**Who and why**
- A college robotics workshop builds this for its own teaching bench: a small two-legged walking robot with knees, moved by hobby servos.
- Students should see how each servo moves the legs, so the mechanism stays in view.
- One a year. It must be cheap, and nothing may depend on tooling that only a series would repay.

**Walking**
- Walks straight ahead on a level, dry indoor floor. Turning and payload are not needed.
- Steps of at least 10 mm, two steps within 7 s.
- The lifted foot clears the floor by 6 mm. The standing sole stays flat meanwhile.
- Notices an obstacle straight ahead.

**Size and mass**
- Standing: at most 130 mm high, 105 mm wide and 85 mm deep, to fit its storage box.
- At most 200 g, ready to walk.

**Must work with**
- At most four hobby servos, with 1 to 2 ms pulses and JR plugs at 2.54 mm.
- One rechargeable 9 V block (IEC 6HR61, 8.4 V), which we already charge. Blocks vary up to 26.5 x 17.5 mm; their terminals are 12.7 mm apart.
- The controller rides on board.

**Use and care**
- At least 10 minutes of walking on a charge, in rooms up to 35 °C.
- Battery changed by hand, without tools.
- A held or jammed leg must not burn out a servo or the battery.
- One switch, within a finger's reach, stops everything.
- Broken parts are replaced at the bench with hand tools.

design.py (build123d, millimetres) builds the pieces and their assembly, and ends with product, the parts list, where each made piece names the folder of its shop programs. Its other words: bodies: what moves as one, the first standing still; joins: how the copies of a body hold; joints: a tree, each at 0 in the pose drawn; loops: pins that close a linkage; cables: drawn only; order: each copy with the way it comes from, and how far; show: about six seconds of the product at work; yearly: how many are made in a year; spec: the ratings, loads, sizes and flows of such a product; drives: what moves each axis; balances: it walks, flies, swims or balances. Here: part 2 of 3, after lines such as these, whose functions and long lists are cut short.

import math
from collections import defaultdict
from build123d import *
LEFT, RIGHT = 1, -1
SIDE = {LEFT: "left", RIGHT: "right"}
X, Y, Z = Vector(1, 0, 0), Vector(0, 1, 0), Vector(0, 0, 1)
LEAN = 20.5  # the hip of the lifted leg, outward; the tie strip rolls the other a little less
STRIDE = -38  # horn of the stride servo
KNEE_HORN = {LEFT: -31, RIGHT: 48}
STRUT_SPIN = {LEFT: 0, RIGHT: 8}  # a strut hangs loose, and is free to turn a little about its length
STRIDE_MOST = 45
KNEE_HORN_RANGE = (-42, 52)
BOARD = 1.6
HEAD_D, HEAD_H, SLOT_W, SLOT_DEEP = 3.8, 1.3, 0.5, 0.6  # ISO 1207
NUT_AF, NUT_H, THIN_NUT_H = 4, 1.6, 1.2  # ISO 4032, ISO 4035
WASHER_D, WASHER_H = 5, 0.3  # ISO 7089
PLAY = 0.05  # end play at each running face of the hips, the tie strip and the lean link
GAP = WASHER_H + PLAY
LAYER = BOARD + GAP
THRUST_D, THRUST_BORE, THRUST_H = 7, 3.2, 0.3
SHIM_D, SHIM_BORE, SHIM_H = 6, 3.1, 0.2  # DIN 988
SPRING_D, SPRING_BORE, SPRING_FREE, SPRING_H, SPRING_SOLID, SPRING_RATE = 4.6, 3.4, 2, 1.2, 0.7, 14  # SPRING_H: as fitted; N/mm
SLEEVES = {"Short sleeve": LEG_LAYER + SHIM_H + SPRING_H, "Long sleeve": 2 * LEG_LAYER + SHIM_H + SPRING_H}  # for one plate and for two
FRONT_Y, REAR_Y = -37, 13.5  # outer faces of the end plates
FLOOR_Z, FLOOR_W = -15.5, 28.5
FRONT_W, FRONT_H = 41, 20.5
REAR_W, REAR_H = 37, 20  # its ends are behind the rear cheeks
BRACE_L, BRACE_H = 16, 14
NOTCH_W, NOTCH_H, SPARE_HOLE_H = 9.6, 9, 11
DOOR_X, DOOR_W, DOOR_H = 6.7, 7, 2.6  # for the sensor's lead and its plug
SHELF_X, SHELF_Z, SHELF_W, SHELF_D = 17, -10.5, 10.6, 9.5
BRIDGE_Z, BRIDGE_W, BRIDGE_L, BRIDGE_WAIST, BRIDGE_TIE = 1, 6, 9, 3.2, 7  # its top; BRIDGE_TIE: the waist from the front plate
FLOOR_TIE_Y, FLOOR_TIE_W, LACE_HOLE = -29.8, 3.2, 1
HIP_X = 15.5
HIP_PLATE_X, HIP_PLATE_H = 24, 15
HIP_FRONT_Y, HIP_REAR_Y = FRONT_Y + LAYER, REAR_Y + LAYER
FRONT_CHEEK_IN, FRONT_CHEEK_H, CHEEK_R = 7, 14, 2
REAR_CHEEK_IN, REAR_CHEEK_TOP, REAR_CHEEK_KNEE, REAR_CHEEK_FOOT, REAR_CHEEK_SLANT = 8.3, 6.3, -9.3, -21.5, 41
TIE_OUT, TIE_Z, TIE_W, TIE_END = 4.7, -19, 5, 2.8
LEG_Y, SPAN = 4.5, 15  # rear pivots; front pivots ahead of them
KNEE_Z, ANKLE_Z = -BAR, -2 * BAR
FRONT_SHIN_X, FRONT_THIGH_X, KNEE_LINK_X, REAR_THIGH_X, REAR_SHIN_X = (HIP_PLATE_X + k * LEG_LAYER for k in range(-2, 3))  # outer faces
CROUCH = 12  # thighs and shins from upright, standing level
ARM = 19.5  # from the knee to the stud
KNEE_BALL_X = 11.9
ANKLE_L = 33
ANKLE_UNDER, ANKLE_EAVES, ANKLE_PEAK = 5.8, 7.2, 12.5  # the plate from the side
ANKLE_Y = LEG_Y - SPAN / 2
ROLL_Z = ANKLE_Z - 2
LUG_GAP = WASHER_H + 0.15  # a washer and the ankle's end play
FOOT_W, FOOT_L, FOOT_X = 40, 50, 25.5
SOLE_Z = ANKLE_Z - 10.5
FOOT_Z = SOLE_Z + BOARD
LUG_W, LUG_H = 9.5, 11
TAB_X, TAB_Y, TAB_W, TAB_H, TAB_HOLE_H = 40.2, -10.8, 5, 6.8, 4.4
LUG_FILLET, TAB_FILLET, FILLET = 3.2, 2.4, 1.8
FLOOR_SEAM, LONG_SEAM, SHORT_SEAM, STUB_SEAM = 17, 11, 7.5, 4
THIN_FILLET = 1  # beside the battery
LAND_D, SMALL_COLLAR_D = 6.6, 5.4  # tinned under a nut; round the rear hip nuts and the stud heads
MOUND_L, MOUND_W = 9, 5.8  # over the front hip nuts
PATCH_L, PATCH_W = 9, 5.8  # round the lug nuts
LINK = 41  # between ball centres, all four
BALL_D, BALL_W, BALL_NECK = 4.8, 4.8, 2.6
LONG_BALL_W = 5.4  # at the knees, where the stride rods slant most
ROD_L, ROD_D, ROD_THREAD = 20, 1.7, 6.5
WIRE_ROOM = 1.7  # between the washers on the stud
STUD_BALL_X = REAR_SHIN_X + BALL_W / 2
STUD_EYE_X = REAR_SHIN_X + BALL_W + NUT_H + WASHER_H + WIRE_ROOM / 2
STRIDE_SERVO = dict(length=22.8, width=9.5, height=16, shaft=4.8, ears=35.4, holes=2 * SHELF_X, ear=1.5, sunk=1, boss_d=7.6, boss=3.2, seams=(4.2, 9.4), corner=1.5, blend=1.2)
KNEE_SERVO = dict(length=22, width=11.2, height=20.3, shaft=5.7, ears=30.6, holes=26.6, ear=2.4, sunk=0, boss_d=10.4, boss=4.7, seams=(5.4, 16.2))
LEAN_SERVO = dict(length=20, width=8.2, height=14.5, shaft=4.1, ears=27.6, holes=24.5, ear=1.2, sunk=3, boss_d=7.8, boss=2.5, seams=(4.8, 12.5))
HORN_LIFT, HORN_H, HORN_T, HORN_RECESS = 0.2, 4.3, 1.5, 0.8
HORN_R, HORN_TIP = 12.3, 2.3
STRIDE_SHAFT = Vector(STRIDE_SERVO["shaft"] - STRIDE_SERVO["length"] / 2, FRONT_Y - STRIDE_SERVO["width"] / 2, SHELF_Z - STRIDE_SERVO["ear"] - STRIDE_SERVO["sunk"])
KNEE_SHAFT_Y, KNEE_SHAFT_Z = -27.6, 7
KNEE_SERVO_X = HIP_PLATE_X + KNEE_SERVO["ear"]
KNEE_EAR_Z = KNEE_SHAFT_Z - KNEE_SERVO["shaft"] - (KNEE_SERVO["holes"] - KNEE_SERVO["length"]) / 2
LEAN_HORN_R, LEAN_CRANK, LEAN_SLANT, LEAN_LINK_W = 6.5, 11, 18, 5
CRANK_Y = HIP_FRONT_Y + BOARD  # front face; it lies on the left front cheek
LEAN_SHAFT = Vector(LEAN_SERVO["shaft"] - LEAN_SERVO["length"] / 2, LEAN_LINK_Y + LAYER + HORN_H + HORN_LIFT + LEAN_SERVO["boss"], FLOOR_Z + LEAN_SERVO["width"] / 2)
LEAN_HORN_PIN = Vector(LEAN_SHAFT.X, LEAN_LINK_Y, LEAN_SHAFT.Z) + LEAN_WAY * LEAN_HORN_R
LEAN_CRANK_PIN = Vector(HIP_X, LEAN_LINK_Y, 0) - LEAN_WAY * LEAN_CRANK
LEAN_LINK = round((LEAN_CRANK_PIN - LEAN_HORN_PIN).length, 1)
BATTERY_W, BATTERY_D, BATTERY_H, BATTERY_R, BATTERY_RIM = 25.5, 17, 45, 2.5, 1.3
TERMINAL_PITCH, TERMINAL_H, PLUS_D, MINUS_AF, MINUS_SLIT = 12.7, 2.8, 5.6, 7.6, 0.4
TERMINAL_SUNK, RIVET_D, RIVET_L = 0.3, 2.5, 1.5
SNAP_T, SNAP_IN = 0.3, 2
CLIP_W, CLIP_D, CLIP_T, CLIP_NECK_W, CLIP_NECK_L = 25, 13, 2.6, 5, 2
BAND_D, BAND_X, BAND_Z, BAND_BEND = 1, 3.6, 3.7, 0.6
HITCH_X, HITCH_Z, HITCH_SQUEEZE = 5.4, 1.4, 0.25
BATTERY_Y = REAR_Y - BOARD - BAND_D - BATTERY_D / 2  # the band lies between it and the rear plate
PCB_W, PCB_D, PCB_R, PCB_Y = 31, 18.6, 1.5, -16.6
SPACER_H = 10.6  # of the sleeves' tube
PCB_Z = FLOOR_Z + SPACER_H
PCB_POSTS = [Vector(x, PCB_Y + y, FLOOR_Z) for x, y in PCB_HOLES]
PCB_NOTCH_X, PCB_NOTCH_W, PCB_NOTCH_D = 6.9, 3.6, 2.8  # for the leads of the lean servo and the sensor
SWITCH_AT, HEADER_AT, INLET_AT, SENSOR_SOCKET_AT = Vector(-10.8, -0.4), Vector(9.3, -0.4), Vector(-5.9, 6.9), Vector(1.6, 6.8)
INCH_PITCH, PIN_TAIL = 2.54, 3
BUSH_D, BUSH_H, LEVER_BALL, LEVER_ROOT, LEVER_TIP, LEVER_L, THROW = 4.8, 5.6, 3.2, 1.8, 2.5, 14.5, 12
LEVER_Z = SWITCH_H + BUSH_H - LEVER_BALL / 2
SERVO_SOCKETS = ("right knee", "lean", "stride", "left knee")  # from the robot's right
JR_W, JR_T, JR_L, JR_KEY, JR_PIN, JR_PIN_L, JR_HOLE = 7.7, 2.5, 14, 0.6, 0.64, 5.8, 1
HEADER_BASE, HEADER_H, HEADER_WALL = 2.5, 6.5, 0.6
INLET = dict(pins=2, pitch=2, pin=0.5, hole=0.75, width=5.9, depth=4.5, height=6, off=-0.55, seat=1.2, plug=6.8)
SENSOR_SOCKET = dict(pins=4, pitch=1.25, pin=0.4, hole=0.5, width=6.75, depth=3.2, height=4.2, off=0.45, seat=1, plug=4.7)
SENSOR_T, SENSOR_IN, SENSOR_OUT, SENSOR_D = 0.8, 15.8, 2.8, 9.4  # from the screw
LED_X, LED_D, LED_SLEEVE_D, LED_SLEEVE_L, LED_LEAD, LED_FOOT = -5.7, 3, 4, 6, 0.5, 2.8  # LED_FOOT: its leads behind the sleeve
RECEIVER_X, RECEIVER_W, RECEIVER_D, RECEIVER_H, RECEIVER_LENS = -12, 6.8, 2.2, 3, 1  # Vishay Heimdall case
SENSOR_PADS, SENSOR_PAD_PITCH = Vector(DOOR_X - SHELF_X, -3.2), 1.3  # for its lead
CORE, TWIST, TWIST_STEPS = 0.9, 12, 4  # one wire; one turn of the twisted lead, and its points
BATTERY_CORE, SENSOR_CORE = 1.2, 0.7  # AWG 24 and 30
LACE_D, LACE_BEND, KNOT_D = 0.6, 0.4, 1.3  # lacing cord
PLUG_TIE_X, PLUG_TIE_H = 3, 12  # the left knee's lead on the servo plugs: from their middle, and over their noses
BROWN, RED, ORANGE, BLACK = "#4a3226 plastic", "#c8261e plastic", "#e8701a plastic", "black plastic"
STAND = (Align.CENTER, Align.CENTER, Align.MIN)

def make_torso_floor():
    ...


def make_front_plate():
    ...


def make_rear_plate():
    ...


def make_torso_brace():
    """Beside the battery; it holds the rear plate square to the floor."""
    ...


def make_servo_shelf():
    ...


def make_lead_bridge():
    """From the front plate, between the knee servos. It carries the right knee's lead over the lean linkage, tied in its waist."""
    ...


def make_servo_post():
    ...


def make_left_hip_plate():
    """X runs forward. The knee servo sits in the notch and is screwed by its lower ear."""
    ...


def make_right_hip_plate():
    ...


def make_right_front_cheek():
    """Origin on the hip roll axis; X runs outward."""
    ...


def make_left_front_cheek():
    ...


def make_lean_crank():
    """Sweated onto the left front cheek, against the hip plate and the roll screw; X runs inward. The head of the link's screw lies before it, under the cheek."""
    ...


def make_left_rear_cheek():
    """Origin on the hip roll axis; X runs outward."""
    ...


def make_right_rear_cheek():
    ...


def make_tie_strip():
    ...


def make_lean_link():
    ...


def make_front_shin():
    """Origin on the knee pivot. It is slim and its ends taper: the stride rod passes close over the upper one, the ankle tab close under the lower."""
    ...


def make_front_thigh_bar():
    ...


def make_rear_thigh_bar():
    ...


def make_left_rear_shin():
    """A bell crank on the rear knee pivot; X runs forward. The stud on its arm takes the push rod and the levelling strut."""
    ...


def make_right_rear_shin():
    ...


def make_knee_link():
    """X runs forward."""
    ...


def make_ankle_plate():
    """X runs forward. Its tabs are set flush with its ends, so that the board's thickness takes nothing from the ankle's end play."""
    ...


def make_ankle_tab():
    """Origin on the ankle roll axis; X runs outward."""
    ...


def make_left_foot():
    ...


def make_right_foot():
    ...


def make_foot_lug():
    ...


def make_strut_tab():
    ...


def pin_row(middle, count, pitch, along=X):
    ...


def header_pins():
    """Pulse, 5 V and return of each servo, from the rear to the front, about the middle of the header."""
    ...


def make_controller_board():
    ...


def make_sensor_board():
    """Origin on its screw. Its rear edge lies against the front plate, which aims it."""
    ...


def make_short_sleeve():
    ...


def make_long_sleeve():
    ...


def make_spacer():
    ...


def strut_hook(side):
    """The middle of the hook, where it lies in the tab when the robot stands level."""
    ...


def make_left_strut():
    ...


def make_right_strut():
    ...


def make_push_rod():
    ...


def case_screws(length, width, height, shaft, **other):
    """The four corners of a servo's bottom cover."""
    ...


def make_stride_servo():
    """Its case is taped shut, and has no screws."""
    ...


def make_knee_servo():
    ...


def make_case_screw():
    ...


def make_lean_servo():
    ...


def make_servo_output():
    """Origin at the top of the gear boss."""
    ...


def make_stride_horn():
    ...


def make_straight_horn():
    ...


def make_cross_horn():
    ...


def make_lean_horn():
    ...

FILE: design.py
def make_battery_band():
    """An endless band, girth-hitched through the notch of the rear plate. Its one free bight lies at the plate's top, where a finger holds it open for the battery."""
    r = BAND_D / 2
    out, front, behind, rear = BATTERY_W / 2 + r, BATTERY_Y - BATTERY_D / 2 - r, BATTERY_Y + BATTERY_D / 2 + r, REAR_Y + r
    top, under, over = FLOOR_Z + REAR_H + r, FLOOR_Z + NOTCH_H - r, behind - HITCH_SQUEEZE
    bight, back = Vector(out - BATTERY_R - 2 * r, behind, BAND_Z), Vector(BAND_X, rear, 0)
    with BuildPart() as band:
        with BuildLine() as free:
            FilletPolyline((0, front, BAND_Z), (out, front, BAND_Z), (out, behind, BAND_Z), bight, radius=BATTERY_R + r)
            FilletPolyline(bight, bight - X, (HITCH_X + 1, behind, HITCH_Z), (BAND_X, behind, HITCH_Z), (BAND_X, behind, top), (BAND_X, rear, top), back, radius=BAND_BEND)
        with BuildSketch(Plane((0, front, BAND_Z), z_dir=X)):
            Circle(r)
        sweep(path=free.wire())
        with BuildLine() as hitch:  # it crosses over the free bight's strands, squeezed flat by the battery
            FilletPolyline(back, (BAND_X, rear, under), (BAND_X, over, under), (HITCH_X, over, -2), (HITCH_X, over, BAND_Z - r), (0, over, BAND_Z - r), radius=BAND_BEND)
        with BuildSketch(Plane(back)):
            Circle(r)
        sweep(path=hitch.wire())
        mirror(about=Plane.YZ)
    return band.part


def lacing(width, height):
    """A turn of cord, drawn tight round that rectangle and knotted on its +Y side."""
    with BuildPart() as tie:
        with BuildSketch(mode=Mode.PRIVATE) as loop:
            RectangleRounded(width + LACE_D, height + LACE_D, LACE_BEND)
        with BuildSketch(Plane((0, -(height + LACE_D) / 2, 0), z_dir=X)):
            Circle(LACE_D / 2)
        sweep(path=loop.sketch.wire())
        with Locations((0, (height + KNOT_D) / 2 + 0.05, 0)):
            Sphere(KNOT_D / 2)
    return tie.part


def make_bridge_tie():
    return lacing(BRIDGE_WAIST, BOARD + CORE)


def make_floor_tie():
    return lacing(FLOOR_TIE_W + LACE_HOLE - LACE_D, BOARD + SENSOR_CORE)


def make_plug_tie():
    """Round the four servo plugs, and the lead that is laid against their rear faces."""
    return lacing((len(SERVO_SOCKETS) - 1) * INCH_PITCH + JR_T, JR_W + CORE)


def solder_fillet(length, leg):
    """Along X, in the corner between the planes y = 0 and z = 0."""
    with BuildPart() as bead:
        with BuildSketch(Plane.YZ):
            with BuildLine():
                Polyline((0, leg), (0, 0), (leg, 0))
                ThreePointArc((leg, 0), (0.6 * leg, 0.6 * leg), (0, leg))
            make_face()
        extrude(amount=length / 2, both=True)
        fillet(bead.edges().filter_by(GeomType.CIRCLE), leg / 4)
    return bead.part


def make_lug_solder():
    return solder_fillet(LUG_W, LUG_FILLET)


def make_tab_solder():
    return solder_fillet(TAB_W, TAB_FILLET)


def make_short_seam():
    return solder_fillet(SHORT_SEAM, FILLET)


def make_long_seam():
    return solder_fillet(LONG_SEAM, FILLET)


def make_floor_seam():
    return solder_fillet(FLOOR_SEAM, FILLET)


def make_stub_seam():
    return solder_fillet(STUB_SEAM, FILLET)


def make_rear_seam():
    return solder_fillet(SHORT_SEAM, THIN_FILLET)


def make_brace_seam():
    return solder_fillet(BRACE_L - THIN_FILLET, THIN_FILLET)


def make_solder_mound():
    with BuildPart() as mound:
        with BuildSketch():
            Ellipse(MOUND_W / 2, MOUND_L / 2)
            split(bisect_by=Plane.YZ, keep=Keep.BOTTOM)
        revolve(axis=Axis.Y, revolution_arc=180)
        with BuildSketch():
            RegularPolygon(NUT_AF / 2, 6, major_radius=False)
        extrude(amount=MOUND_W, mode=Mode.SUBTRACT)
    return mound.part


def make_solder_patch():
    with BuildPart() as patch:
        with BuildSketch():
            RectangleRounded(PATCH_L, PATCH_W, 2)
        extrude(amount=NUT_H)
        fillet(patch.edges().group_by(Axis.Z)[-1], 0.8)
        with BuildSketch():
            RegularPolygon(NUT_AF / 2, 6, major_radius=False)
        extrude(amount=NUT_H, mode=Mode.SUBTRACT)
    return patch.part


def make_small_solder_collar():
    with BuildPart() as collar:
        Cone(SMALL_COLLAR_D / 2, NUT_AF / 2 + 0.45, NUT_H - 0.3, align=STAND)
        with BuildSketch():
            RegularPolygon(NUT_AF / 2, 6, major_radius=False)
        extrude(amount=NUT_H, mode=Mode.SUBTRACT)
    return collar.part


def make_stud_solder():
    with BuildPart() as collar:
        Cone(SMALL_COLLAR_D / 2, HEAD_D / 2 + 0.1, HEAD_H - 0.3, align=STAND)
        Cylinder(HEAD_D / 2, HEAD_H, align=STAND, mode=Mode.SUBTRACT)
    return collar.part



def swing(pivot, axis, angle):
    return Pos(pivot) * Location((0, 0, 0), axis, angle) * Pos(-pivot)


def moved(frame, point):
    return (frame * Pos(point)).position


def turned(frame, way):
    return moved(frame, way) - frame.position


def closing(frame, pivot, axis, pin, target, length):
    """The least angle about the axis, in that frame, that brings the pin to a link's length from the target."""
    centre = pivot + axis * (pin - pivot).dot(axis)
    arm, far = pin - centre, moved(frame.inverse(), target) - centre
    a, b = arm.dot(far), axis.cross(arm).dot(far)
    spread = math.acos((arm.length ** 2 + far.length ** 2 - length ** 2) / 2 / math.hypot(a, b))
    return min(((math.degrees(math.atan2(b, a) + way * spread) + 180) % 360 - 180 for way in (1, -1)), key=abs)


def between(a, b, up):
    """The frame of a link: origin at a, X toward b, Z as near to up as it can be."""
    along = (b - a).normalized()
    return Plane(a, x_dir=along, z_dir=up - along * up.dot(along)).location


def lean_horn_angle(lean):
    return closing(Location(), LEAN_SHAFT, Y, LEAN_HORN_PIN, moved(swing(X * HIP_X, Y, -lean), LEAN_CRANK_PIN), LEAN_LINK)


def tie_pin(side):
    return Vector(side * (HIP_X + TIE_OUT), HIP_REAR_Y, TIE_Z)


def right_lean(lean):
    """The roll of the right hip, for this roll of the left."""
    return -closing(Location(), -X * HIP_X, Y, tie_pin(RIGHT), moved(swing(X * HIP_X, Y, -lean), tie_pin(LEFT)), 2 * (HIP_X + TIE_OUT))


def stride_ball(side):
    return STRIDE_SHAFT + Vector(side * HORN_R, 0, -STRIDE_SERVO["boss"] - HORN_LIFT - HORN_H - BALL_W / 2)


def knee_ball(side):
    return Vector(side * KNEE_BALL_X, LEG_Y, KNEE_Z)


def horn_ball(side):
    return Vector(side * (KNEE_SERVO_X + KNEE_SERVO["boss"] + HORN_LIFT + HORN_H - HORN_T - BALL_W / 2), KNEE_SHAFT_Y + HORN_R, KNEE_SHAFT_Z)


def stud(side, x):
    return Vector(side * x, LEG_Y, KNEE_Z) - Y.rotate(Axis.X, -CROUCH) * ARM


def ankle_ends(side):
    return [(Y * end, Vector(side * HIP_X, ANKLE_Y + end * ANKLE_L / 2, ROLL_Z)) for end in (-1, 1)]


def tab_hole(side):
    return Vector(side * TAB_X, TAB_Y, FOOT_Z + TAB_HOLE_H)


def linkage(lean, stride, knee_horn):
    """Where each body stands, with the right sole flat on the floor."""
    at = {"torso": Location(), "switch lever": Location(), "stride horn": swing(STRIDE_SHAFT, Z, stride), "lean horn": swing(LEAN_SHAFT, Y, lean_horn_angle(lean))}
    for side, name in SIDE.items():
        top, knee, ankle, roll = Vector(0, LEG_Y, 0), Vector(0, LEG_Y, KNEE_Z), Vector(0, LEG_Y, ANKLE_Z), Vector(side * HIP_X, 0, ROLL_Z)
        hip = swing(X * side * HIP_X, Y, -lean if side == LEFT else -right_lean(lean))
        horn_at = hip * swing(Vector(0, KNEE_SHAFT_Y, KNEE_SHAFT_Z), X, knee_horn[side])
        stride_pin, horn_pin = moved(at["stride horn"], stride_ball(side)), moved(horn_at, horn_ball(side))
        thigh = closing(hip, top, X, knee_ball(side), stride_pin, LINK)
        link = hip * swing(top, X, thigh) * swing(knee, X, -thigh)
        shin = closing(link, knee, X, stud(side, STUD_BALL_X), horn_pin, LINK)
        rear_shin = link * swing(knee, X, shin)
        bracket = rear_shin * swing(ankle, X, -shin)
        eye = moved(rear_shin, stud(side, STUD_EYE_X))
        foot = bracket * swing(roll, Y, closing(bracket, roll, Y, tab_hole(side), eye, strut_hook(side).length))
        across, knee_pin = turned(hip, X), moved(link, knee_ball(side))
        at |= {f"{name} hip": hip, f"{name} knee horn": horn_at, f"{name} knee link": link, f"{name} ankle": bracket, f"{name} foot": foot,
               f"{name} rear thigh": hip * swing(top, X, thigh), f"{name} front thigh": hip * swing(top - Y * SPAN, X, thigh),
               f"{name} rear shin": rear_shin, f"{name} front shin": link * swing(knee - Y * SPAN, X, shin),
               f"{name} stride rod": between(stride_pin, knee_pin, Z),
               f"{name} knee rod": between(horn_pin, moved(rear_shin, stud(side, STUD_BALL_X)), across),
               f"{name} strut": between(eye, moved(foot, tab_hole(side)), across) * Rot(STRUT_SPIN[side], 0, 0) * between(Vector(), strut_hook(side), X).inverse()}
    at["tie"] = between(*(moved(at[f"{SIDE[side]} hip"], tie_pin(side)) for side in (RIGHT, LEFT)), Z) * Pos(-tie_pin(RIGHT))
    at["lean link"] = between(moved(at["lean horn"], LEAN_HORN_PIN), moved(at["left hip"], LEAN_CRANK_PIN), Y)
    down = Pos(0, 0, -SOLE_Z) * at["right foot"].inverse()
    return {body: down * frame for body, frame in at.items()}


FRAME = linkage(LEAN, STRIDE, KNEE_HORN)
LEAN_RANGE = (-right_lean(LEAN), LEAN)  # of the left hip


# ---------------------------------------------------------------- copies, in the order in which they are put together

PLACES, BODIES, JOINS, ORDER = defaultdict(list), {body: [] for body in FRAME}, [], []
benches, studs, ear_nuts, shelf_nuts, hip_nuts = [ORDER], {}, {}, {}, {}
THICKNESS = {"Washer": WASHER_H, "Spring washer": SPRING_H, "Nut": NUT_H, "Thin nut": THIN_NUT_H}


def copy_of(piece, body, place):
    PLACES[piece].append(FRAME[body] * place)
    BODIES[body].append(f"{piece}-{len(PLACES[piece])}")
    return BODIES[body][-1]


def step(names, body, way=None, travel=12, before=None, **words):
    """before: a first move, which brings it in line with its place."""
    if before:
        words["path"] = [list(turned(FRAME[body], move)) for move in (way * travel, before)]
    elif way:
        words |= {"from": list(turned(FRAME[body], way)), "travel": travel}
    benches[-1].append({"put": names, **words})


def put(piece, body, place, way=None, travel=12, solder=(), **words):
    """One copy, which comes from the side that way points to."""
    name = copy_of(piece, body, place)
    step([name], body, way, travel, **words)
    JOINS.extend([name, other, "solder"] for other in solder)
    return name


class aside:
    """What is put inside this block is built on the bench first, and then comes in as one."""

    def __init__(self, name, body, way, travel, **words):
        self.name, self.arrival, self.words = name, (body, way, travel), words

    def __enter__(self):
        benches.append([])

    def __exit__(self, *error):
        steps = benches.pop()
        benches[-1].append({"group": self.name, "steps": steps})
        step(["@" + self.name], *self.arrival, **self.words)


def facing(point, normal, across=None):
    """Z along the normal; on an upright face Y is up."""
    return Plane(point, x_dir=across or (X if abs(normal.Z) > 0.9 else Z.cross(normal)), z_dir=normal).location


def screw(length, body, under_head, way, **words):
    """way: along the shank, from the head to the tip."""
    return put(f"Screw M2x{length}", body, facing(under_head, -way) * Rot(0, 0, 35), -way, length + 1, **words)


def stack(body, start, way, travel, *pieces, **words):
    """Washers and nuts, threaded one after another onto a screw that points along way. Gives the last."""
    for piece in pieces:
        name = put(piece, body, facing(start, way), way, travel, **words)
        start, travel = start + way * THICKNESS[piece], travel - THICKNESS[piece]
    return name


def dressed_screw(length, body, face, way, *washers):
    """A screw with washers under its head. face: where the last of them bears."""
    under_head = face - way * sum(THICKNESS[piece] for piece in washers)
    name = screw(length, body, under_head, way)
    stack(body, under_head, way, length + 1, *washers)
    return name


def washered_screw(length, body, face, way, *washers):
    """Its washers are threaded on before it goes in."""
    with aside(f"screw with washer {len(PLACES['Washer'])}", body, -way, length + 1):
        return dressed_screw(length, body, face, way, *washers)


def nut(body, seat, way, travel=4, across=None, **words):
    return put("Nut", body, facing(seat, way, across), way, travel, **words)


def washer(body, seat, way, travel=2):
    return put("Washer", body, facing(seat, way), way, travel)


def captive_washer(body, seat, way, plate, piece="Washer"):
    """Stuck to its plate with a drop of cyanoacrylate, so that the next plate slides over it."""
    JOINS.append([put(piece, body, facing(seat, way), way, 2), plate, "glue"])


def soldered_nut(body, seat, way, plate, solder, across=None):
    """A stainless screw, which takes no solder, centres it on its hole meanwhile."""
    name = nut(body, seat, way, across=across, solder=[plate])
    put(solder, body, facing(seat, way, across), solder=[plate, name], in_place="poured")  # run in with the iron
    return name


def lock(screw_name, nut_name):
    """A drop of weak thread-locking compound, which a driver undoes."""
    JOINS.append([screw_name, nut_name, "glue"])


def seam(solder, body, corner, first, second, *plates):
    """A bead in the corner between two plates, whose faces look along first and second."""
    put(solder, body, facing(corner, second, first.cross(second)), solder=plates, in_place="poured")  # run in with the iron


def fit_servo(piece, body, horn_body, place, sizes, proud_screws=False):
    """Case and output of one servo; gives the frame of its horn."""
    boss = place * Pos(0, 0, sizes["boss"])
    screws = [copy_of("Case screw", body, place * Pos(corner)) for corner in case_screws(**sizes) if proud_screws]
    step([copy_of(piece, body, place), copy_of(f"{piece} output", horn_body, boss), *screws], body)
    return boss


def on_spline(horn_name, output):
    JOINS.append([horn_name, output, "press"])  # pushed onto the splines and held by its screw


def fit_horn_screw(body, boss):
    way = turned(boss, Z)
    screw(5, body, boss.position + way * (HORN_LIFT + HORN_H - HORN_RECESS), -way)


def fit_rod(body, twist, first, second):
    """A push rod with a ball link screwed on each end. first, second: the piece, body, centre and axis of each ball."""
    put("Push rod", body, facing(X * (LINK + ROD_L) / 2, X))
    for place, way, (piece, holder, centre, axis) in ((Location(), -X, first), (Pos(LINK, 0, 0) * Rot(twist, 0, 180), X, second)):
        step([copy_of("Link socket", body, place), copy_of(piece, holder, facing(centre, axis))], body, way, 10)


def build_torso():
    """The soldered frame, then the lean servo. Gives the nuts for the controller, which lie under the floor: its screws clamp the laminate, and the solder only keeps them from turning."""
    floor = put("Torso floor", "torso", Pos(0, FRONT_Y, FLOOR_Z - BOARD))
    floor_nuts = [put("Thin nut", "torso", facing(post - Z * BOARD, -Z, Y), -Z, 4, solder=[floor]) for post in PCB_POSTS]  # a flat toward the thigh
    post_y, post_nuts = LEAN_SHAFT.Y + LEAN_SERVO["sunk"], {}
    for side in SIDE:
        foot = Vector(side * LEAN_SERVO["holes"] / 2, post_y - BOARD, FLOOR_Z)
        with aside(f"{SIDE[side]} servo post", "torso", Z, 12):
            post = put("Servo post", "torso", facing(foot + Y * BOARD, -Y))
            post_nuts[side] = nut("torso", Vector(foot.X, foot.Y, LEAN_SHAFT.Z), -Y, solder=[post])
        JOINS.append([post, floor, "solder"])
        seam("Stub seam", "torso", foot, -Y, Z, post, floor)
    front = put("Front plate", "torso", facing(Y * (FRONT_Y + BOARD), -Y), Z, solder=[floor])
    seam("Floor seam", "torso", Vector((FLOOR_SEAM - FLOOR_W) / 2, FRONT_Y + BOARD, FLOOR_Z), Y, Z, front, floor)
    seam("Stub seam", "torso", Vector((FLOOR_W - STUB_SEAM) / 2, FRONT_Y + BOARD, FLOOR_Z), Y, Z, front, floor)
    bridge = put("Lead bridge", "torso", Pos(0, FRONT_Y + BOARD, BRIDGE_Z - BOARD), Y, 4, solder=[front])
    seam("Stub seam", "torso", Vector(0, FRONT_Y + BOARD, BRIDGE_Z), Y, Z, front, bridge)
    rear, inside = put("Rear plate", "torso", facing(Y * REAR_Y, -Y), Z, solder=[floor]), REAR_Y - BOARD
    for side in SIDE:
        out, edge = X * side, side * FLOOR_W / 2
        seam("Rear seam", "torso", Vector(side * (NOTCH_W + SHORT_SEAM) / 2, inside, FLOOR_Z), -Y, Z, rear, floor)
        hip_nuts[side] = soldered_nut("torso", Vector(side * HIP_X, inside, 0), -Y, rear, "Small solder collar", across=Z)  # a flat toward the battery
        brace = put("Torso brace", "torso", facing(Vector(edge, inside - BRACE_L / 2, FLOOR_Z - BOARD), out), out, solder=[floor, rear])
        seam("Brace seam", "torso", Vector(edge, inside - (BRACE_L + THIN_FILLET) / 2, FLOOR_Z), -out, Z, brace, floor)
        seam("Long seam", "torso", Vector(edge + side * BOARD, inside, FLOOR_Z + LONG_SEAM / 2), out, -Y, brace, rear)
        shelf = put("Servo shelf", "torso", Pos(side * SHELF_X, FRONT_Y - SHELF_D / 2, SHELF_Z), -Y, solder=[front])
        seam("Short seam", "torso", Vector(side * (FRONT_W - SHORT_SEAM) / 2, FRONT_Y, SHELF_Z + BOARD), -Y, Z, front, shelf)
        shelf_nuts[side] = nut("torso", Vector(side * SHELF_X, STRIDE_SHAFT.Y, SHELF_Z + BOARD), Z, solder=[shelf])
        soldered_nut("torso", Vector(side * HIP_X, FRONT_Y, 0), -Y, front, "Solder mound")
        captive_washer("torso", Vector(side * HIP_X, FRONT_Y + BOARD, 0), Y, front)
        captive_washer("torso", Vector(side * HIP_X, REAR_Y, 0), Y, rear)
    with aside("lean servo", "torso", Y, 5, before=Z * 30):
        boss = fit_servo("Lean servo", "torso", "lean horn", facing(LEAN_SHAFT, -Y), LEAN_SERVO)
        on_spline(put("Lean horn", "lean horn", boss * Rot(0, 0, 90 - LEAN_SLANT), -Y, 5), "Lean servo output-1")
        fit_horn_screw("lean horn", boss)
    for side in SIDE:  # driven through the rear plate's access holes; once the hips are on, a hex key reaches them from the battery's well, with the controller lifted off
        ear = Vector(side * LEAN_SERVO["holes"] / 2, post_y + LEAN_SERVO["ear"], LEAN_SHAFT.Z)
        lock(put("Cap screw M2x5", "torso", facing(ear, Y), Y, 6), post_nuts[side])
    return floor_nuts

def fit_lean_crank(plate, cheek):
    """On the left hip, with the lean link; the link's screw goes in from the front."""
    hip, link, pin = "left hip", "lean link", X * LEAN_LINK
    crank = put("Lean crank", hip, facing(Vector(HIP_X, CRANK_Y, 0), Y), -X, solder=[plate, cheek])
    seam("Short seam", hip, Vector(HIP_PLATE_X - BOARD, CRANK_Y + BOARD, -SHORT_SEAM / 2), -X, Y, plate, crank)
    with aside(link, link, Z, 4):
        bar = put("Lean link", link, Location())
        boss = nut(link, pin + Z * BOARD, Z, solder=[bar])
        captive_washer(link, pin, -Z, bar)
        captive_washer(link, Z * BOARD, Z, bar)
    lock(screw(5, link, pin - Z * (LAYER + PLAY), Z), boss)


def build_hip(side):
    name, out = SIDE[side], X * side
    hip, axis, corner = f"{name} hip", out * HIP_X, out * (HIP_PLATE_X - BOARD)
    with aside(hip, "torso", out, 40):
        plate = put(f"{name.title()} hip plate", hip, facing(out * HIP_PLATE_X, -out))
        ear_nuts[side] = nut(hip, corner + Vector(0, KNEE_SHAFT_Y, KNEE_EAR_Z), -out, solder=[plate])
        cheek = put(f"{name.title()} front cheek", hip, facing(axis + Y * HIP_FRONT_Y, Y), -out, solder=[plate])
        rear = put(f"{name.title()} rear cheek", hip, facing(axis + Y * HIP_REAR_Y, -Y), -out, solder=[plate])
        seam("Long seam", hip, corner + Vector(0, HIP_REAR_Y - BOARD, REAR_CHEEK_TOP - LONG_SEAM / 2), -out, -Y, plate, rear)
        captive_washer(hip, out * HIP_PLATE_X + Y * LEG_Y, out, plate, "Thrust washer")
        if side == LEFT:
            fit_lean_crank(plate, cheek)
        else:
            seam("Short seam", hip, corner + Vector(0, HIP_FRONT_Y + BOARD, (SHORT_SEAM - FRONT_CHEEK_H) / 2), -out, Y, plate, cheek)
    with aside(f"{name} roll screw", "torso", -Y, 9):
        dressed_screw(8, "torso", axis + Y * (FRONT_Y - NUT_H), Y, "Nut")
    lock(washered_screw(8, "torso", axis + Y * (HIP_REAR_Y + PLAY), -Y, "Washer"), hip_nuts[side])


def couple_hips():
    """The lean link goes on its horn, and the tie strip makes the hips roll together."""
    lock(screw(5, "lean horn", LEAN_HORN_PIN - Y * PLAY, Y), nut("lean horn", LEAN_HORN_PIN + Y * (LAYER + HORN_T), Y, 2))
    pins = [tie_pin(side) for side in SIDE]
    with aside("tie", "tie", Y, 10):
        strip = put("Tie strip", "tie", facing(Vector(0, HIP_REAR_Y + GAP, TIE_Z), Y))
        for pin in pins:
            nut("tie", pin + Y * LAYER, Y, solder=[strip])
            captive_washer("tie", pin + Y * GAP, -Y, strip)
    for pin in pins:
        screw(8, "tie", pin - Y * (BOARD + PLAY), Y)
        nut("tie", pin + Y * (LAYER + NUT_H), Y)


def on_controller(spot, height=0):
    return Vector(spot.X, PCB_Y + spot.Y, PCB_Z + BOARD + height)


def fit_controller(floor_nuts):
    """On three spacers; two stand behind the plugs and the switch, one before them."""
    with aside("controller", "torso", Z, 30):
        board = put("Controller board", "torso", Pos(0, PCB_Y, PCB_Z))
        for piece, spot in (("Servo header", HEADER_AT), ("Battery socket", INLET_AT), ("Sensor socket", SENSOR_SOCKET_AT)):
            put(piece, "torso", Pos(on_controller(spot)), Z, 4, solder=[board])
        switch = copy_of("Power switch", "torso", Pos(on_controller(SWITCH_AT)))
        step([switch, copy_of("Power switch lever", "switch lever", Pos(on_controller(SWITCH_AT, LEVER_Z)) * Rot(0, -THROW, 0))], "torso", Z, 4)
        JOINS.append([switch, board, "solder"])
        for post in PCB_POSTS:
            JOINS.append([put("Spacer", "torso", Pos(post), -Z, 4), board, "glue"])
    for post, floor_nut in zip(PCB_POSTS, floor_nuts):
        lock(screw(16, "torso", post + Z * (SPACER_H + BOARD), -Z), floor_nut)


def plug_in():
    """Each plug holds by the friction of its contacts."""
    plugs = [("Servo plug", "Servo header-1", on_controller(HEADER_AT + row[1], HEADER_BASE)) for row in header_pins().values()]
    plugs += [("Sensor plug", "Sensor socket-1", on_controller(SENSOR_SOCKET_AT, SENSOR_SOCKET["seat"])), ("Battery plug", "Battery socket-1", on_controller(INLET_AT, INLET["seat"]))]
    for piece, socket, nose in plugs:
        JOINS.append([put(piece, "torso", Pos(nose), Z, 16), socket, "press"])


# Where each tied lead lies
ON_BRIDGE = Vector(0, FRONT_Y + BOARD + BRIDGE_TIE, BRIDGE_Z + CORE / 2)
ON_PLUGS = on_controller(HEADER_AT + Vector(PLUG_TIE_X, (JR_W + CORE) / 2), HEADER_BASE + PLUG_TIE_H)
ON_FLOOR = Vector(DOOR_X, FLOOR_TIE_Y, FLOOR_Z + SENSOR_CORE / 2)


def tie_leads():
    """The right knee's lead to the bridge, the sensor's to the floor behind its door, and the left knee's to the block of plugs."""
    for piece, place, holders in (
            ("Bridge tie", facing(ON_BRIDGE - Z * BOARD / 2, -Y), ["Lead bridge-1"]),
            ("Floor tie", facing(ON_FLOOR - Z * BOARD / 2, -Y) * Rot(0, 0, 180), ["Torso floor-1"]),
            ("Plug tie", Pos(on_controller(HEADER_AT + Y * CORE / 2, HEADER_BASE + PLUG_TIE_H)), ["Servo plug-1", f"Servo plug-{len(SERVO_SOCKETS)}"])):
        tie = put(piece, "torso", place, in_place="tied")
        JOINS.extend([tie, holder, "tie"] for holder in holders)


def fit_stride_drive():
    """The servo hangs under the shelves. Its two rods pull one thigh forward as they push the other back."""
    with aside("stride drive", "torso", -Y, 60):
        boss = fit_servo("Stride servo", "torso", "stride horn", facing(STRIDE_SHAFT, -Z), STRIDE_SERVO)
        with aside("stride horn", "stride horn", -Z, 6):
            on_spline(put("Stride horn", "stride horn", boss), "Stride servo output-1")
            pins = {side: washered_screw(12 if side == RIGHT else 10, "stride horn", stride_ball(side) + Z * (BALL_W / 2 + HORN_T), -Z, "Washer") for side in SIDE}
        fit_horn_screw("stride horn", boss)
        for side, name in SIDE.items():
            with aside(f"{name} stride rod", "stride horn", -Z, 10):
                fit_rod(f"{name} stride rod", 90, ("Link ball", "stride horn", stride_ball(side), Z), ("Long link ball", f"{name} rear shin", knee_ball(side), X))
            lock(pins[side], nut("stride horn", stride_ball(side) - Z * BALL_W / 2, -Z, 6))
    lock(washered_screw(10, "torso", Vector(-SHELF_X, STRIDE_SHAFT.Y, SHELF_Z - STRIDE_SERVO["ear"]), Z, "Washer"), shelf_nuts[RIGHT])


SENSOR = facing(Vector(SHELF_X, STRIDE_SHAFT.Y, STRIDE_SHAFT.Z), -Z)


def fit_sensor():
    with aside("sensor", "torso", -Y, 12):
        board = put("Sensor board", "torso", SENSOR)
        for piece, x in (("Infrared emitter", LED_X), ("Infrared receiver", RECEIVER_X)):
            put(piece, "torso", SENSOR * Pos(x, SENSOR_D / 2, SENSOR_T), -Z, 4, solder=[board])
        JOINS.append([put("Sensor spacer", "torso", Pos(SENSOR.position), Z, 4), board, "glue"])
    lock(screw(12, "torso", SENSOR.position - Z * SENSOR_T, Z), shelf_nuts[LEFT])


def build_leg(side):
    """Each pivot is a screw from outside, and then from inside its sleeve, shim, spring, washer and lock nut. The parts go on along their screws."""
    name, out = SIDE[side], X * side
    hip, front_thigh, rear_thigh, link, front_shin, rear_shin, ankle = (
        f"{name} {part}" for part in ("hip", "front thigh", "rear thigh", "knee link", "front shin", "rear shin", "ankle"))
    front_y = LEG_Y - SPAN

    def at(x, y, z):
        return Vector(side * x, y, z)

    def thread_on(piece, body, seat, travel, **words):
        return put(piece, body, facing(seat, -out), -out, travel, **words)

    def close(pin, body, inner_body, face, travel, last="Nut", **words):
        """face: of the innermost plate. The nut is drawn up tight, with compound."""
        thread_on("Shim", inner_body, face, travel, **words)
        lock(pin, stack(body, face - out * SHIM_H, -out, travel, "Spring washer", "Washer", last, **words))

    def forward(x, z):
        """For a plate whose X runs forward on both legs; x: its outer face."""
        return facing(at(x if side == LEFT else x - BOARD, ANKLE_Y, z), -X)

    with aside(front_thigh, front_thigh, Z, 50):
        bar = put("Front thigh bar", front_thigh, facing(at(FRONT_THIGH_X, front_y, 0), -out))
        for z in (0, KNEE_Z):
            captive_washer(front_thigh, at(FRONT_THIGH_X, front_y, z), out, bar, "Thrust washer")
    pin = screw(8, hip, at(HIP_PLATE_X, front_y, 0), -out)
    thread_on("Short sleeve", hip, at(HIP_PLATE_X - BOARD, front_y, 0), 6.6, before=Z * 15)
    close(pin, hip, front_thigh, at(FRONT_THIGH_X - BOARD, front_y, 0), 4.7, before=Z * 15)

    with aside(f"{name} rear bars", link, out, 24):  # the long screw passes through the stride rod's ball
        crank = put(f"{name.title()} rear shin", rear_shin, facing(at(REAR_SHIN_X, LEG_Y, KNEE_Z), -out))
        studs[side] = screw(12, rear_shin, stud(side, REAR_SHIN_X - BOARD), out, solder=[crank])
        put("Stud solder", rear_shin, facing(stud(side, REAR_SHIN_X - BOARD), -out), solder=[crank, studs[side]], in_place="poured")  # run in with the iron
        knee_pin = screw(22, rear_shin, at(REAR_SHIN_X, LEG_Y, KNEE_Z), -out)  # it stands 1.8 out of its last nut
        for piece in ("Long sleeve", "Thrust washer"):
            thread_on(piece, rear_shin, at(REAR_SHIN_X - BOARD, LEG_Y, KNEE_Z), 22)
        put("Rear thigh bar", rear_thigh, facing(at(REAR_THIGH_X, LEG_Y, 0), -out), -out, 22)
        thread_on("Thrust washer", link, at(REAR_THIGH_X - BOARD, LEG_Y, KNEE_Z), 20)
        put("Knee link", link, forward(KNEE_LINK_X, KNEE_Z), -out, 20)
        close(knee_pin, rear_shin, link, at(KNEE_LINK_X - BOARD, LEG_Y, KNEE_Z), 18)
        lock(knee_pin, thread_on("Nut", rear_shin, knee_ball(side) + out * (LONG_BALL_W / 2 + NUT_H), 12))  # behind the ball
        pin = screw(12, rear_shin, at(REAR_SHIN_X, LEG_Y, ANKLE_Z), -out)
        lock(pin, stack(rear_shin, at(REAR_SHIN_X - BOARD, LEG_Y, ANKLE_Z), -out, 12, "Washer", "Nut", "Nut"))  # they clamp the rear shin, and space it from the ankle plate
        thread_on("Washer", rear_shin, at(FRONT_THIGH_X + THRUST_H + WASHER_H, LEG_Y, ANKLE_Z), 8)
        for piece in ("Short sleeve", "Thrust washer"):
            thread_on(piece, rear_shin, at(FRONT_THIGH_X + THRUST_H, LEG_Y, ANKLE_Z), 8)
        with aside(ankle, ankle, -out, 8):
            plate = put("Ankle plate", ankle, forward(FRONT_THIGH_X, ANKLE_Z))
            for way, end in ankle_ends(side):
                tab = put("Ankle tab", ankle, facing(end, -way, out), -out, solder=[plate])
                bead, length = ("Short seam", SHORT_SEAM) if way == Y else ("Stub seam", STUB_SEAM)  # the front shin swings over the front one
                seam(bead, ankle, at(FRONT_THIGH_X - BOARD, end.Y, ANKLE_Z - ANKLE_UNDER + length / 2) - way * BOARD, -out, -way, plate, tab)
                captive_washer(ankle, end, way, tab)
        close(pin, rear_shin, ankle, at(FRONT_THIGH_X - BOARD, LEG_Y, ANKLE_Z), 12)
        pin = screw(8, rear_thigh, at(REAR_THIGH_X, LEG_Y, 0), -out)
        thread_on("Short sleeve", rear_thigh, at(REAR_THIGH_X - BOARD, LEG_Y, 0), 7)
    close(pin, rear_thigh, hip, at(HIP_PLATE_X - BOARD, LEG_Y, 0), 4.7, before=Z * 15)
    lock(knee_pin, thread_on("Nut", rear_shin, knee_ball(side) - out * LONG_BALL_W / 2, 3.6))

    with aside(front_shin, front_shin, -out, 1, before=-Z * 50):
        bar = put("Front shin", front_shin, facing(at(FRONT_SHIN_X, front_y, KNEE_Z), -out))
        for z in (KNEE_Z, ANKLE_Z):
            captive_washer(front_shin, at(FRONT_SHIN_X, front_y, z), out, bar, "Thrust washer")
    for body, x, z, sleeve, last in ((link, KNEE_LINK_X, KNEE_Z, "Long sleeve", "Thin nut"), (ankle, FRONT_THIGH_X, ANKLE_Z, "Short sleeve", "Nut")):  # the stride rod passes close by the knee's
        thread_on(sleeve, body, at(x - BOARD, front_y, z), SLEEVES[sleeve])
        close(screw(10, body, at(x, front_y, z), -out), body, front_shin, at(FRONT_SHIN_X - BOARD, front_y, z), 12 if body == ankle else 4.8, last)


def build_foot(side):
    """The ankle rolls between the two lugs, on screws whose heads are tightened against the lugs' nuts."""
    foot, lug_nuts = f"{SIDE[side]} foot", []
    with aside(foot, foot, -Z, 15):
        sole = put(foot.capitalize(), foot, Pos(side * FOOT_X, 0, SOLE_Z))
        for way, end in ankle_ends(side):
            root = end + way * LUG_GAP + Z * (FOOT_Z - ROLL_Z)
            lug = put("Foot lug", foot, facing(root, way), Z, solder=[sole])
            seam("Lug solder", foot, root + way * BOARD, way, Z, sole, lug)
            lug_nuts.append(soldered_nut(foot, end + way * (LUG_GAP + BOARD), way, lug, "Solder patch"))
        tab = put("Strut tab", foot, facing(Vector(side * TAB_X, TAB_Y - BOARD / 2, FOOT_Z), Y), Z, solder=[sole])
        seam("Tab solder", foot, Vector(side * TAB_X, TAB_Y + BOARD / 2, FOOT_Z), Y, Z, sole, tab)
    for (way, end), lug_nut in zip(ankle_ends(side), lug_nuts):
        lock(screw(8, foot, end + way * (LUG_GAP + BOARD + NUT_H), -way), lug_nut)


def fit_knee_drive(side):
    """The servo's rod swings the rear shin, and the strut on the same stud rolls the foot by as much as the hips lean."""
    name, out = SIDE[side], X * side
    hip, horn_body, rod, shin = (f"{name} {part}" for part in ("hip", "knee horn", "knee rod", "rear shin"))
    shaft = Vector(side * KNEE_SERVO_X, KNEE_SHAFT_Y, KNEE_SHAFT_Z)
    with aside(f"{name} knee servo", hip, out, 25):
        boss = fit_servo("Knee servo", hip, horn_body, facing(shaft, out, Z), KNEE_SERVO, proud_screws=True)
    lock(screw(8, hip, Vector(shaft.X, shaft.Y, KNEE_EAR_Z), -out), ear_nuts[side])
    with aside(horn_body, hip, out, 14):
        with aside(rod, hip, out, 5):
            fit_rod(rod, 0, ("Link ball", horn_body, horn_ball(side), X), ("Link ball", shin, stud(side, STUD_BALL_X), X))
        arm = put("Straight horn" if side == LEFT else "Cross horn", horn_body, facing(boss.position, out, Y), out)
        pin = screw(12, horn_body, horn_ball(side) - out * BALL_W / 2, out)
        if side == RIGHT:  # the left one holds by its thread in the horn
            lock(pin, stack(horn_body, horn_ball(side) + out * (BALL_W / 2 + HORN_T), out, 7, "Washer", "Nut"))
    on_spline(arm, f"Knee servo output-{len(PLACES['Knee servo'])}")
    fit_horn_screw(horn_body, boss)
    lock(studs[side], nut(shin, stud(side, REAR_SHIN_X + BALL_W), out, 7))
    washer(shin, stud(side, STUD_EYE_X - WIRE_ROOM / 2 - WASHER_H), out, 5)
    put(f"{name.title()} strut", f"{name} strut", Location(), in_place="threaded")  # the hook through the tab, then the eye over the stud
    washer(shin, stud(side, STUD_EYE_X + WIRE_ROOM / 2), out, 4)
    lock(studs[side], nut(shin, stud(side, STUD_EYE_X + WIRE_ROOM / 2 + WASHER_H), out))  # it leaves the eye free


def terminal_rim(side):
    return Vector(side * TERMINAL_PITCH / 2, BATTERY_Y, FLOOR_Z + BATTERY_H + TERMINAL_H)


CLIP_AT = (terminal_rim(LEFT) + terminal_rim(RIGHT)) / 2 + Z * SNAP_T


def fit_battery():
    """The band goes on the rear plate first, and the battery through its open bight."""
    signs = {RIGHT: "Plus", LEFT: "Minus"}
    band = put("Battery band", "torso", Location(), in_place="tied")
    battery = copy_of("Battery", "torso", Pos(0, BATTERY_Y, FLOOR_Z))
    terminals = {side: copy_of(f"{sign} terminal", "torso", Pos(terminal_rim(side) - Z * (TERMINAL_H + TERMINAL_SUNK))) for side, sign in signs.items()}
    step([battery, *terminals.values()], "torso", Z, 55)
    JOINS.extend([band, other, "tie"] for other in (battery, "Rear plate-1"))
    clip = copy_of("Battery clip", "torso", Pos(CLIP_AT))
    snaps = {side: copy_of(f"{sign} snap", "torso", Pos(terminal_rim(side))) for side, sign in signs.items()}
    step([clip, *snaps.values()], "torso", Z, 4)
    for side in SIDE:
        JOINS.extend([[terminals[side], battery, "crimp"], [snaps[side], clip, "crimp"]])  # riveted by their makers
        JOINS.append([snaps[side], terminals[side], "press"])  # a sprung press stud


controller_nuts = build_torso()
for side in SIDE:
    build_hip(side)
couple_hips()
fit_stride_drive()
fit_sensor()
for side in SIDE:
    build_leg(side)
    build_foot(side)
fit_controller(controller_nuts)
for side in SIDE:
    fit_knee_drive(side)
plug_in()
tie_leads()
fit_battery()


# ---------------------------------------------------------------- leads

def headings(points, leaves, arrives):
    """The way in which a smooth wire runs through each of the points."""
    def through(before, here, after):
        return ((here - before) / (here - before).length ** 2 + (after - here) / (after - here).length ** 2).normalized()

    return [leaves, *map(through, points, points[1:], points[2:]), arrives]


def wire(colour, bodies, points, ways, d=CORE):
    return {"d": d, "finish": colour, "through": [[body, list(point), list(way)] for body, point, way in zip(bodies, points, ways)]}


def on_torso(points):
    return [moved(FRAME["torso"], Vector(point)) for point in points]


def servo_ends(name):
    """Where pulse, 5 V and return enter a servo's plug."""
    return on_torso(on_controller(HEADER_AT + pin, HEADER_BASE + JR_L) for pin in header_pins()[name])


def plug_ends(spot, kind):
    return on_torso(pin_row(on_controller(spot, kind["seat"] + kind["plug"]), kind["pins"], kind["pitch"]))


def ribbon(colours, d, first_pitch, leaves, stops, ends):
    """Wires side by side, down into their plug. stops: body, point, the way across from the last wire to the first, and the way ahead where that is set."""
    bodies, points = [stop[0] for stop in stops], [moved(FRAME[body], Vector(point)) for body, point, *_ in stops]
    ways = headings([*points, (ends[0] + ends[-1]) / 2], turned(FRAME[bodies[0]], Vector(leaves).normalized()), DOWN)
    ways[:-1] = [turned(FRAME[body], Vector(*ahead).normalized()) if ahead else way for (body, _, _, *ahead), way in zip(stops, ways)]
    across = [way.cross(turned(FRAME[body], Vector(side))).cross(way).normalized() for (body, _, side, *_), way in zip(stops, ways)]
    rows = [pin_row(point, len(colours), pitch, -side) for point, pitch, side in zip(points, [first_pitch, *[d] * len(stops)], across)]
    return [wire(colour, [*bodies, "torso"], places, ways, d) for colour, *places in zip(colours, *rows, ends)]


def flat_lead(name, leaves, stops):
    return ribbon(SERVO_WIRES, CORE, CORE, leaves, stops, servo_ends(name))


def twisted_lead(name, leaves, stops):
    """Three wires laid round each other, all on the torso; they part after the last stop."""
    ends, points = servo_ends(name), on_torso(stops)
    ways = headings([*points, ends[1]], turned(FRAME["torso"], leaves), DOWN)
    path = Spline(*points, tangents=ways[:-1])
    count = round(path.length / TWIST) * TWIST_STEPS
    strands, normal = [([], []) for _ in SERVO_WIRES], Y
    for station in range(count + 1):
        centre, ahead = path @ (station / count), path % (station / count)
        normal = ahead.cross(normal).cross(ahead).normalized()
        for pin, (places, runs) in enumerate(strands):
            off = normal.rotate(Axis((0, 0, 0), ahead), 360 * station / TWIST_STEPS + 120 * pin) * CORE / math.sqrt(3)
            places.append(centre + off)
            runs.append((ahead + ahead.cross(off) * math.tau / TWIST).normalized())
    return [wire(colour, ["torso"] * (count + 2), [*places, end], [*runs, DOWN]) for colour, (places, runs), end in zip(SERVO_WIRES, strands, ends)]


def battery_lead(side, colour, stops):
    """From the neck of the clip, down before the battery. Plus goes to pin 1."""
    points = on_torso([CLIP_AT + Vector(side * BATTERY_CORE / 2, -CLIP_D / 2 - CLIP_NECK_L, CLIP_T / 2), *stops]) + [plug_ends(INLET_AT, INLET)[side == LEFT]]
    return wire(colour, ["torso"] * len(points), points, headings(points, turned(FRAME["torso"], -Y), DOWN), BATTERY_CORE)


DOWN = turned(FRAME["torso"], -Z)
SERVO_WIRES = (ORANGE, RED, BROWN)  # pulse, 5 V, return
KNEE_LEAD = Vector(KNEE_SERVO_X - KNEE_SERVO["height"], KNEE_SHAFT_Y, 4.5)  # where it leaves the bottom cover between two screws, slanting upward
# A knee's lead is tied where it enters the torso, and its free arch takes up the hip's roll. Every servo lead is cut to its route, and its plug crimped on again
CABLES = [
    *flat_lead("right knee", (0.7, -0.5, 0.5), [
        ("right hip", (-KNEE_LEAD.X, KNEE_LEAD.Y, KNEE_LEAD.Z), (-0.3, 1, 0.8)), ("right hip", (-5.3, -33.5, 11.6), (0, 1, 0.4)), ("torso", (-3, -35.8, 31.1), (0.7, 0.9, 1), (1, 0, 0.3)),
        ("torso", (6.4, -36, 24.9), (1, 0.3, 0.5)), ("torso", (8.1, -36.2, 15), (1, -0.1, 0)), ("torso", (2.7, -35, 5.8), (1, -0.1, -0.1)), ("torso", ON_BRIDGE, X, Y),
        ("torso", (-0.4, -22.4, 3.2), (1, 0.1, -0.5)), ("torso", (-2.5, -18.6, 7.4), (0.3, 1, -0.6)), ("torso", (-3.2, -16.5, 16.2), (0.2, 1, -0.1)), ("torso", (1.3, -16.6, 18), (0, 1, -0.1))]),
    *flat_lead("left knee", (-0.5, -0.5, 0.7), [
        ("left hip", KNEE_LEAD, (0, -1, -0.5)), ("left hip", (4.8, -33.5, 12.6), (-1, -0.7, -0.3)), ("left hip", (10.7, -35.2, 22.3), -X), ("left hip", (15.5, -34, 27), (-1, 0.8, 1)),
        ("left hip", (22.5, -32, 29.5), (0, 1, 0.9)), ("left hip", (29, -28.5, 28), (0, 1, 0.3)), ("left hip", (33.5, -21.7, 24), (-1, 1, 0)), ("left hip", (35, -12.8, 17.7), (-1, 0.2, -0.4)),
        ("left hip", (29.4, -6.2, 13.1), (0, -1, 0.2)), ("left hip", (23.4, -1.9, 11.4), (0.3, -1, 0)), ("torso", (HIP_X, -4.8, 2.9), (-0.7, -1, 0)), ("torso", (12.5, -11.1, 4.8), (-1, 0.2, 0.6)),
        ("torso", ON_PLUGS, -X, Z), ("torso", (12.8, -7.6, 19.4), (-1, -0.1, 0.1)), ("torso", (13.1, -8.6, 23.4), (-1, -0.1, 0)), ("torso", (13.8, -15.3, 23.7), (-1, -0.3, -0.3)),
        ("torso", (13.8, -16.3, 22.2), (-1, 0.2, 0.4))]),
    *twisted_lead("stride", Z, [
        (-6.5, STRIDE_SHAFT.Y, STRIDE_SHAFT.Z + STRIDE_SERVO["height"]), (-7.5, -41.7, 9.4), (-8.6, -41, 14.4), (-7.7, -39.3, 19.5), (-2, -32, 26), (3.5, -27.5, 30),
        (9.2, -20.4, 31.6), (11, -16, 27.4), (11, -15.7, 23), (10.7, -16.4, 19.2)]),
    *flat_lead("lean", Z, [
        ("torso", (PCB_NOTCH_X, -9.3, FLOOR_Z + LEAN_SERVO["width"]), X), ("torso", (PCB_NOTCH_X, -9.3, -2), X, Z), ("torso", (7.8, -11.3, 9), X),
        ("torso", (6.1, -7.4, 17), (1, 0.1, -0.2)), ("torso", (5.5, -10, 26), (0.6, -1, -0.3)), ("torso", (7.6, -16.7, 23.2), (0.2, 0.9, -1))]),
    *ribbon([BLACK] * SENSOR_SOCKET["pins"], SENSOR_CORE, SENSOR_PAD_PITCH, Y, [  # through the door and its tie, under the floor past the lean drive, and up before the battery
        ("torso", moved(SENSOR, SENSOR_PADS + Z * (SENSOR_T + SENSOR_CORE / 2)), -X), ("torso", ON_FLOOR, -X, Y), ("torso", ON_FLOOR + Y * 2.1, -X, Y),
        ("torso", (DOOR_X, -22, -17.7), -X, Y), ("torso", (DOOR_X, -11.5, -18.3), -X, Y), ("torso", (DOOR_X, -7.2, -13.4), -X, Z), ("torso", (PCB_NOTCH_X, -7.7, -2), -X, Z),
        ("torso", (8.1, -8.2, 6.9), (-0.9, 1, 0.4)), ("torso", (5.3, -8.2, 11.6), (-1, 0.6, 0.3)), ("torso", (0, -11.1, 9.7), (-1, 0.2, 0.8)), ("torso", (-0.1, -11.3, 7.7), (-1, 0.1, 0.5))],
        plug_ends(SENSOR_SOCKET_AT, SENSOR_SOCKET)),
    battery_lead(RIGHT, RED, [(-2.2, -11, 32.3), (-6, -13, 26.5), (-8.3, -11.3, 18), (-7.6, -10, 11)]),
    battery_lead(LEFT, BLACK, [(-0.9, -11.3, 32.1), (-4.7, -13.4, 26), (-7, -11.7, 18), (-5.9, -10.1, 11)]),
]


# ---------------------------------------------------------------- joints

def line(body, point, axis):
    return {"at": list(moved(FRAME[body], point)), "axis": list(turned(FRAME[body], axis))}


def hinge(name, on, moves, point, axis, **words):
    return {"name": name, "type": "hinge", "on": on, "moves": moves, **line(moves, point, axis), **words}


def ball(name, on, moves, **words):
    """At the origin of a rod."""
    return {"name": name, "type": "ball", "on": on, "moves": moves, "at": list(FRAME[moves].position), "axis": list(turned(FRAME[moves], Z)), **words}


def from_pose(ends, now):
    return sorted(round(end - now, 1) for end in ends)


def servo_moves(lean, stride, left, right):
    return {"lean": round(lean_horn_angle(lean) - lean_horn_angle(LEAN), 1), "stride": stride - STRIDE,
            "left knee drive": left - KNEE_HORN[LEFT], "right knee drive": right - KNEE_HORN[RIGHT]}


LEVEL = {joint: angle for joint, angle in servo_moves(0, 0, 0, 0).items() if joint != "stride"}  # on both feet
JOINTS = [
    hinge("lean", "torso", "lean horn", LEAN_SHAFT, Y, range=from_pose([lean_horn_angle(a) for a in LEAN_RANGE], lean_horn_angle(LEAN))),
    hinge("stride", "torso", "stride horn", STRIDE_SHAFT, Z, range=from_pose((-STRIDE_MOST, STRIDE_MOST), STRIDE), after=LEVEL),  # all of it only with the hips level
    hinge("lean link", "lean horn", "lean link", Vector(), Z),
]
LOOPS = [{"between": ["lean link", "left hip"], **line("left hip", LEAN_CRANK_PIN, Y)},
         {"between": ["tie", "right hip"], **line("tie", tie_pin(RIGHT), Y)}]
for side, name in SIDE.items():  # the hinges without a range turn only as far as the loops and the four servos let them
    hip, link, ankle = f"{name} hip", f"{name} knee link", f"{name} ankle"
    JOINTS += [
        hinge(f"{name} hip roll", "torso", hip, Vector(side * HIP_X, HIP_FRONT_Y, 0), Y),
        hinge(f"{name} knee drive", hip, f"{name} knee horn", Vector(side * KNEE_SERVO_X, KNEE_SHAFT_Y, KNEE_SHAFT_Z), X, range=from_pose(KNEE_HORN_RANGE, KNEE_HORN[side]),
              **({"after": {"stride": -STRIDE}} if side == LEFT else {})),  # a knee straightens fully only once its thigh has swung back
        hinge(f"{name} hip pitch", hip, f"{name} rear thigh", Vector(side * HIP_PLATE_X, LEG_Y, 0), X),
        hinge(f"{name} front hip pitch", hip, f"{name} front thigh", Vector(side * FRONT_THIGH_X, LEG_Y - SPAN, 0), X),
        hinge(f"{name} knee", f"{name} rear thigh", f"{name} rear shin", Vector(side * REAR_THIGH_X, LEG_Y, KNEE_Z), X),
        hinge(f"{name} upper knee", f"{name} rear shin", link, Vector(side * KNEE_LINK_X, LEG_Y, KNEE_Z), X),
        hinge(f"{name} front knee", link, f"{name} front shin", Vector(side * FRONT_SHIN_X, LEG_Y - SPAN, KNEE_Z), X),
        hinge(f"{name} ankle pitch", f"{name} rear shin", ankle, Vector(side * FRONT_THIGH_X, LEG_Y, ANKLE_Z), X),
        hinge(f"{name} ankle roll", ankle, f"{name} foot", Vector(side * HIP_X, ANKLE_Y - ANKLE_L / 2, ROLL_Z), Y),
        ball(f"{name} stride ball", "stride horn", f"{name} stride rod"),
        ball(f"{name} knee ball", f"{name} knee horn", f"{name} knee rod"),
        {"name": f"{name} strut hook", "type": "ball", "on": f"{name} foot", "moves": f"{name} strut", **line(f"{name} foot", tab_hole(side), Y)},  # a loose hook
    ]
    LOOPS += [
        {"between": [f"{name} front thigh", link], **line(link, Vector(side * FRONT_THIGH_X, LEG_Y - SPAN, KNEE_Z), X)},
        {"between": [f"{name} front shin", ankle], **line(ankle, Vector(side * FRONT_SHIN_X, LEG_Y - SPAN, ANKLE_Z), X)},
        {"between": [f"{name} stride rod", f"{name} rear shin"], "type": "ball", **line(link, knee_ball(side), X)},
        {"between": [f"{name} knee rod", f"{name} rear shin"], "type": "ball", **line(f"{name} rear shin", stud(side, STUD_BALL_X), X)},
        {"between": [f"{name} strut", f"{name} rear shin"], "type": "ball", **line(f"{name} rear shin", stud(side, STUD_EYE_X), X)},  # a loose eye
    ]
JOINTS += [hinge("tie", "left hip", "tie", tie_pin(LEFT), Y),
           hinge("switch", "torso", "switch lever", on_controller(SWITCH_AT, LEVER_Z), Y, range=[0, 2 * THROW], holds_by=["Power switch-1", "Power switch lever-1"])]  # on; a push from the side is off


def copies(piece, shape):
    return [place * shape for place in PLACES[piece]]


if __name__ == "__main__":
    assembly = Compound(children=[
        *copies("Torso floor", make_torso_floor()),  # Torso floor
        *copies("Front plate", make_front_plate()),  # Front plate
        *copies("Rear plate", make_rear_plate()),  # Rear plate
        *copies("Torso brace", make_torso_brace()),  # Torso brace
        *copies("Servo shelf", make_servo_shelf()),  # Servo shelf
        *copies("Servo post", make_servo_post()),  # Servo post
        *copies("Lead bridge", make_lead_bridge()),  # Lead bridge
        *copies("Left hip plate", make_left_hip_plate()),  # Left hip plate
        *copies("Right hip plate", make_right_hip_plate()),  # Right hip plate
        *copies("Left front cheek", make_left_front_cheek()),  # Left front cheek
        *copies("Right front cheek", make_right_front_cheek()),  # Right front cheek
        *copies("Left rear cheek", make_left_rear_cheek()),  # Left rear cheek
        *copies("Right rear cheek", make_right_rear_cheek()),  # Right rear cheek
        *copies("Tie strip", make_tie_strip()),  # Tie strip

        *copies("Lean crank", make_lean_crank()),  # Lean crank
        *copies("Lean link", make_lean_link()),  # Lean link
        *copies("Front thigh bar", make_front_thigh_bar()),  # Front thigh bar
        *copies("Rear thigh bar", make_rear_thigh_bar()),  # Rear thigh bar
        *copies("Front shin", make_front_shin()),  # Front shin
        *copies("Left rear shin", make_left_rear_shin()),  # Left rear shin
        *copies("Right rear shin", make_right_rear_shin()),  # Right rear shin
        *copies("Knee link", make_knee_link()),  # Knee link
        *copies("Ankle plate", make_ankle_plate()),  # Ankle plate
        *copies("Ankle tab", make_ankle_tab()),  # Ankle tab
        *copies("Left foot", make_left_foot()),  # Left foot
        *copies("Right foot", make_right_foot()),  # Right foot
        *copies("Foot lug", make_foot_lug()),  # Foot lug
        *copies("Strut tab", make_strut_tab()),  # Strut tab
        *copies("Left strut", make_left_strut()),  # Left strut
        *copies("Right strut", make_right_strut()),  # Right strut
        *copies("Short sleeve", make_short_sleeve()),  # Short sleeve
        *copies("Long sleeve", make_long_sleeve()),  # Long sleeve
        *copies("Spacer", make_spacer()),  # Spacer
        *copies("Controller board", make_controller_board()),  # Controller board
        *copies("Sensor board", make_sensor_board()),  # Sensor board
        *copies("Stride servo", make_stride_servo()),  # Stride servo
        *copies("Stride servo output", make_servo_output()),  # Stride servo output
        *copies("Knee servo", make_knee_servo()),  # Knee servo
        *copies("Knee servo output", make_servo_output()),  # Knee servo output
        *copies("Case screw", make_case_screw()),  # Case screw
        *copies("Lean servo", make_lean_servo()),  # Lean servo
        *copies("Lean servo output", make_servo_output()),  # Lean servo output
        *copies("Stride horn", make_stride_horn()),  # Stride horn
        *copies("Straight horn", make_straight_horn()),  # Straight horn
        *copies("Cross horn", make_cross_horn()),  # Cross horn
        *copies("Lean horn", make_lean_horn()),  # Lean horn
        *copies("Push rod", make_push_rod()),  # Push rod
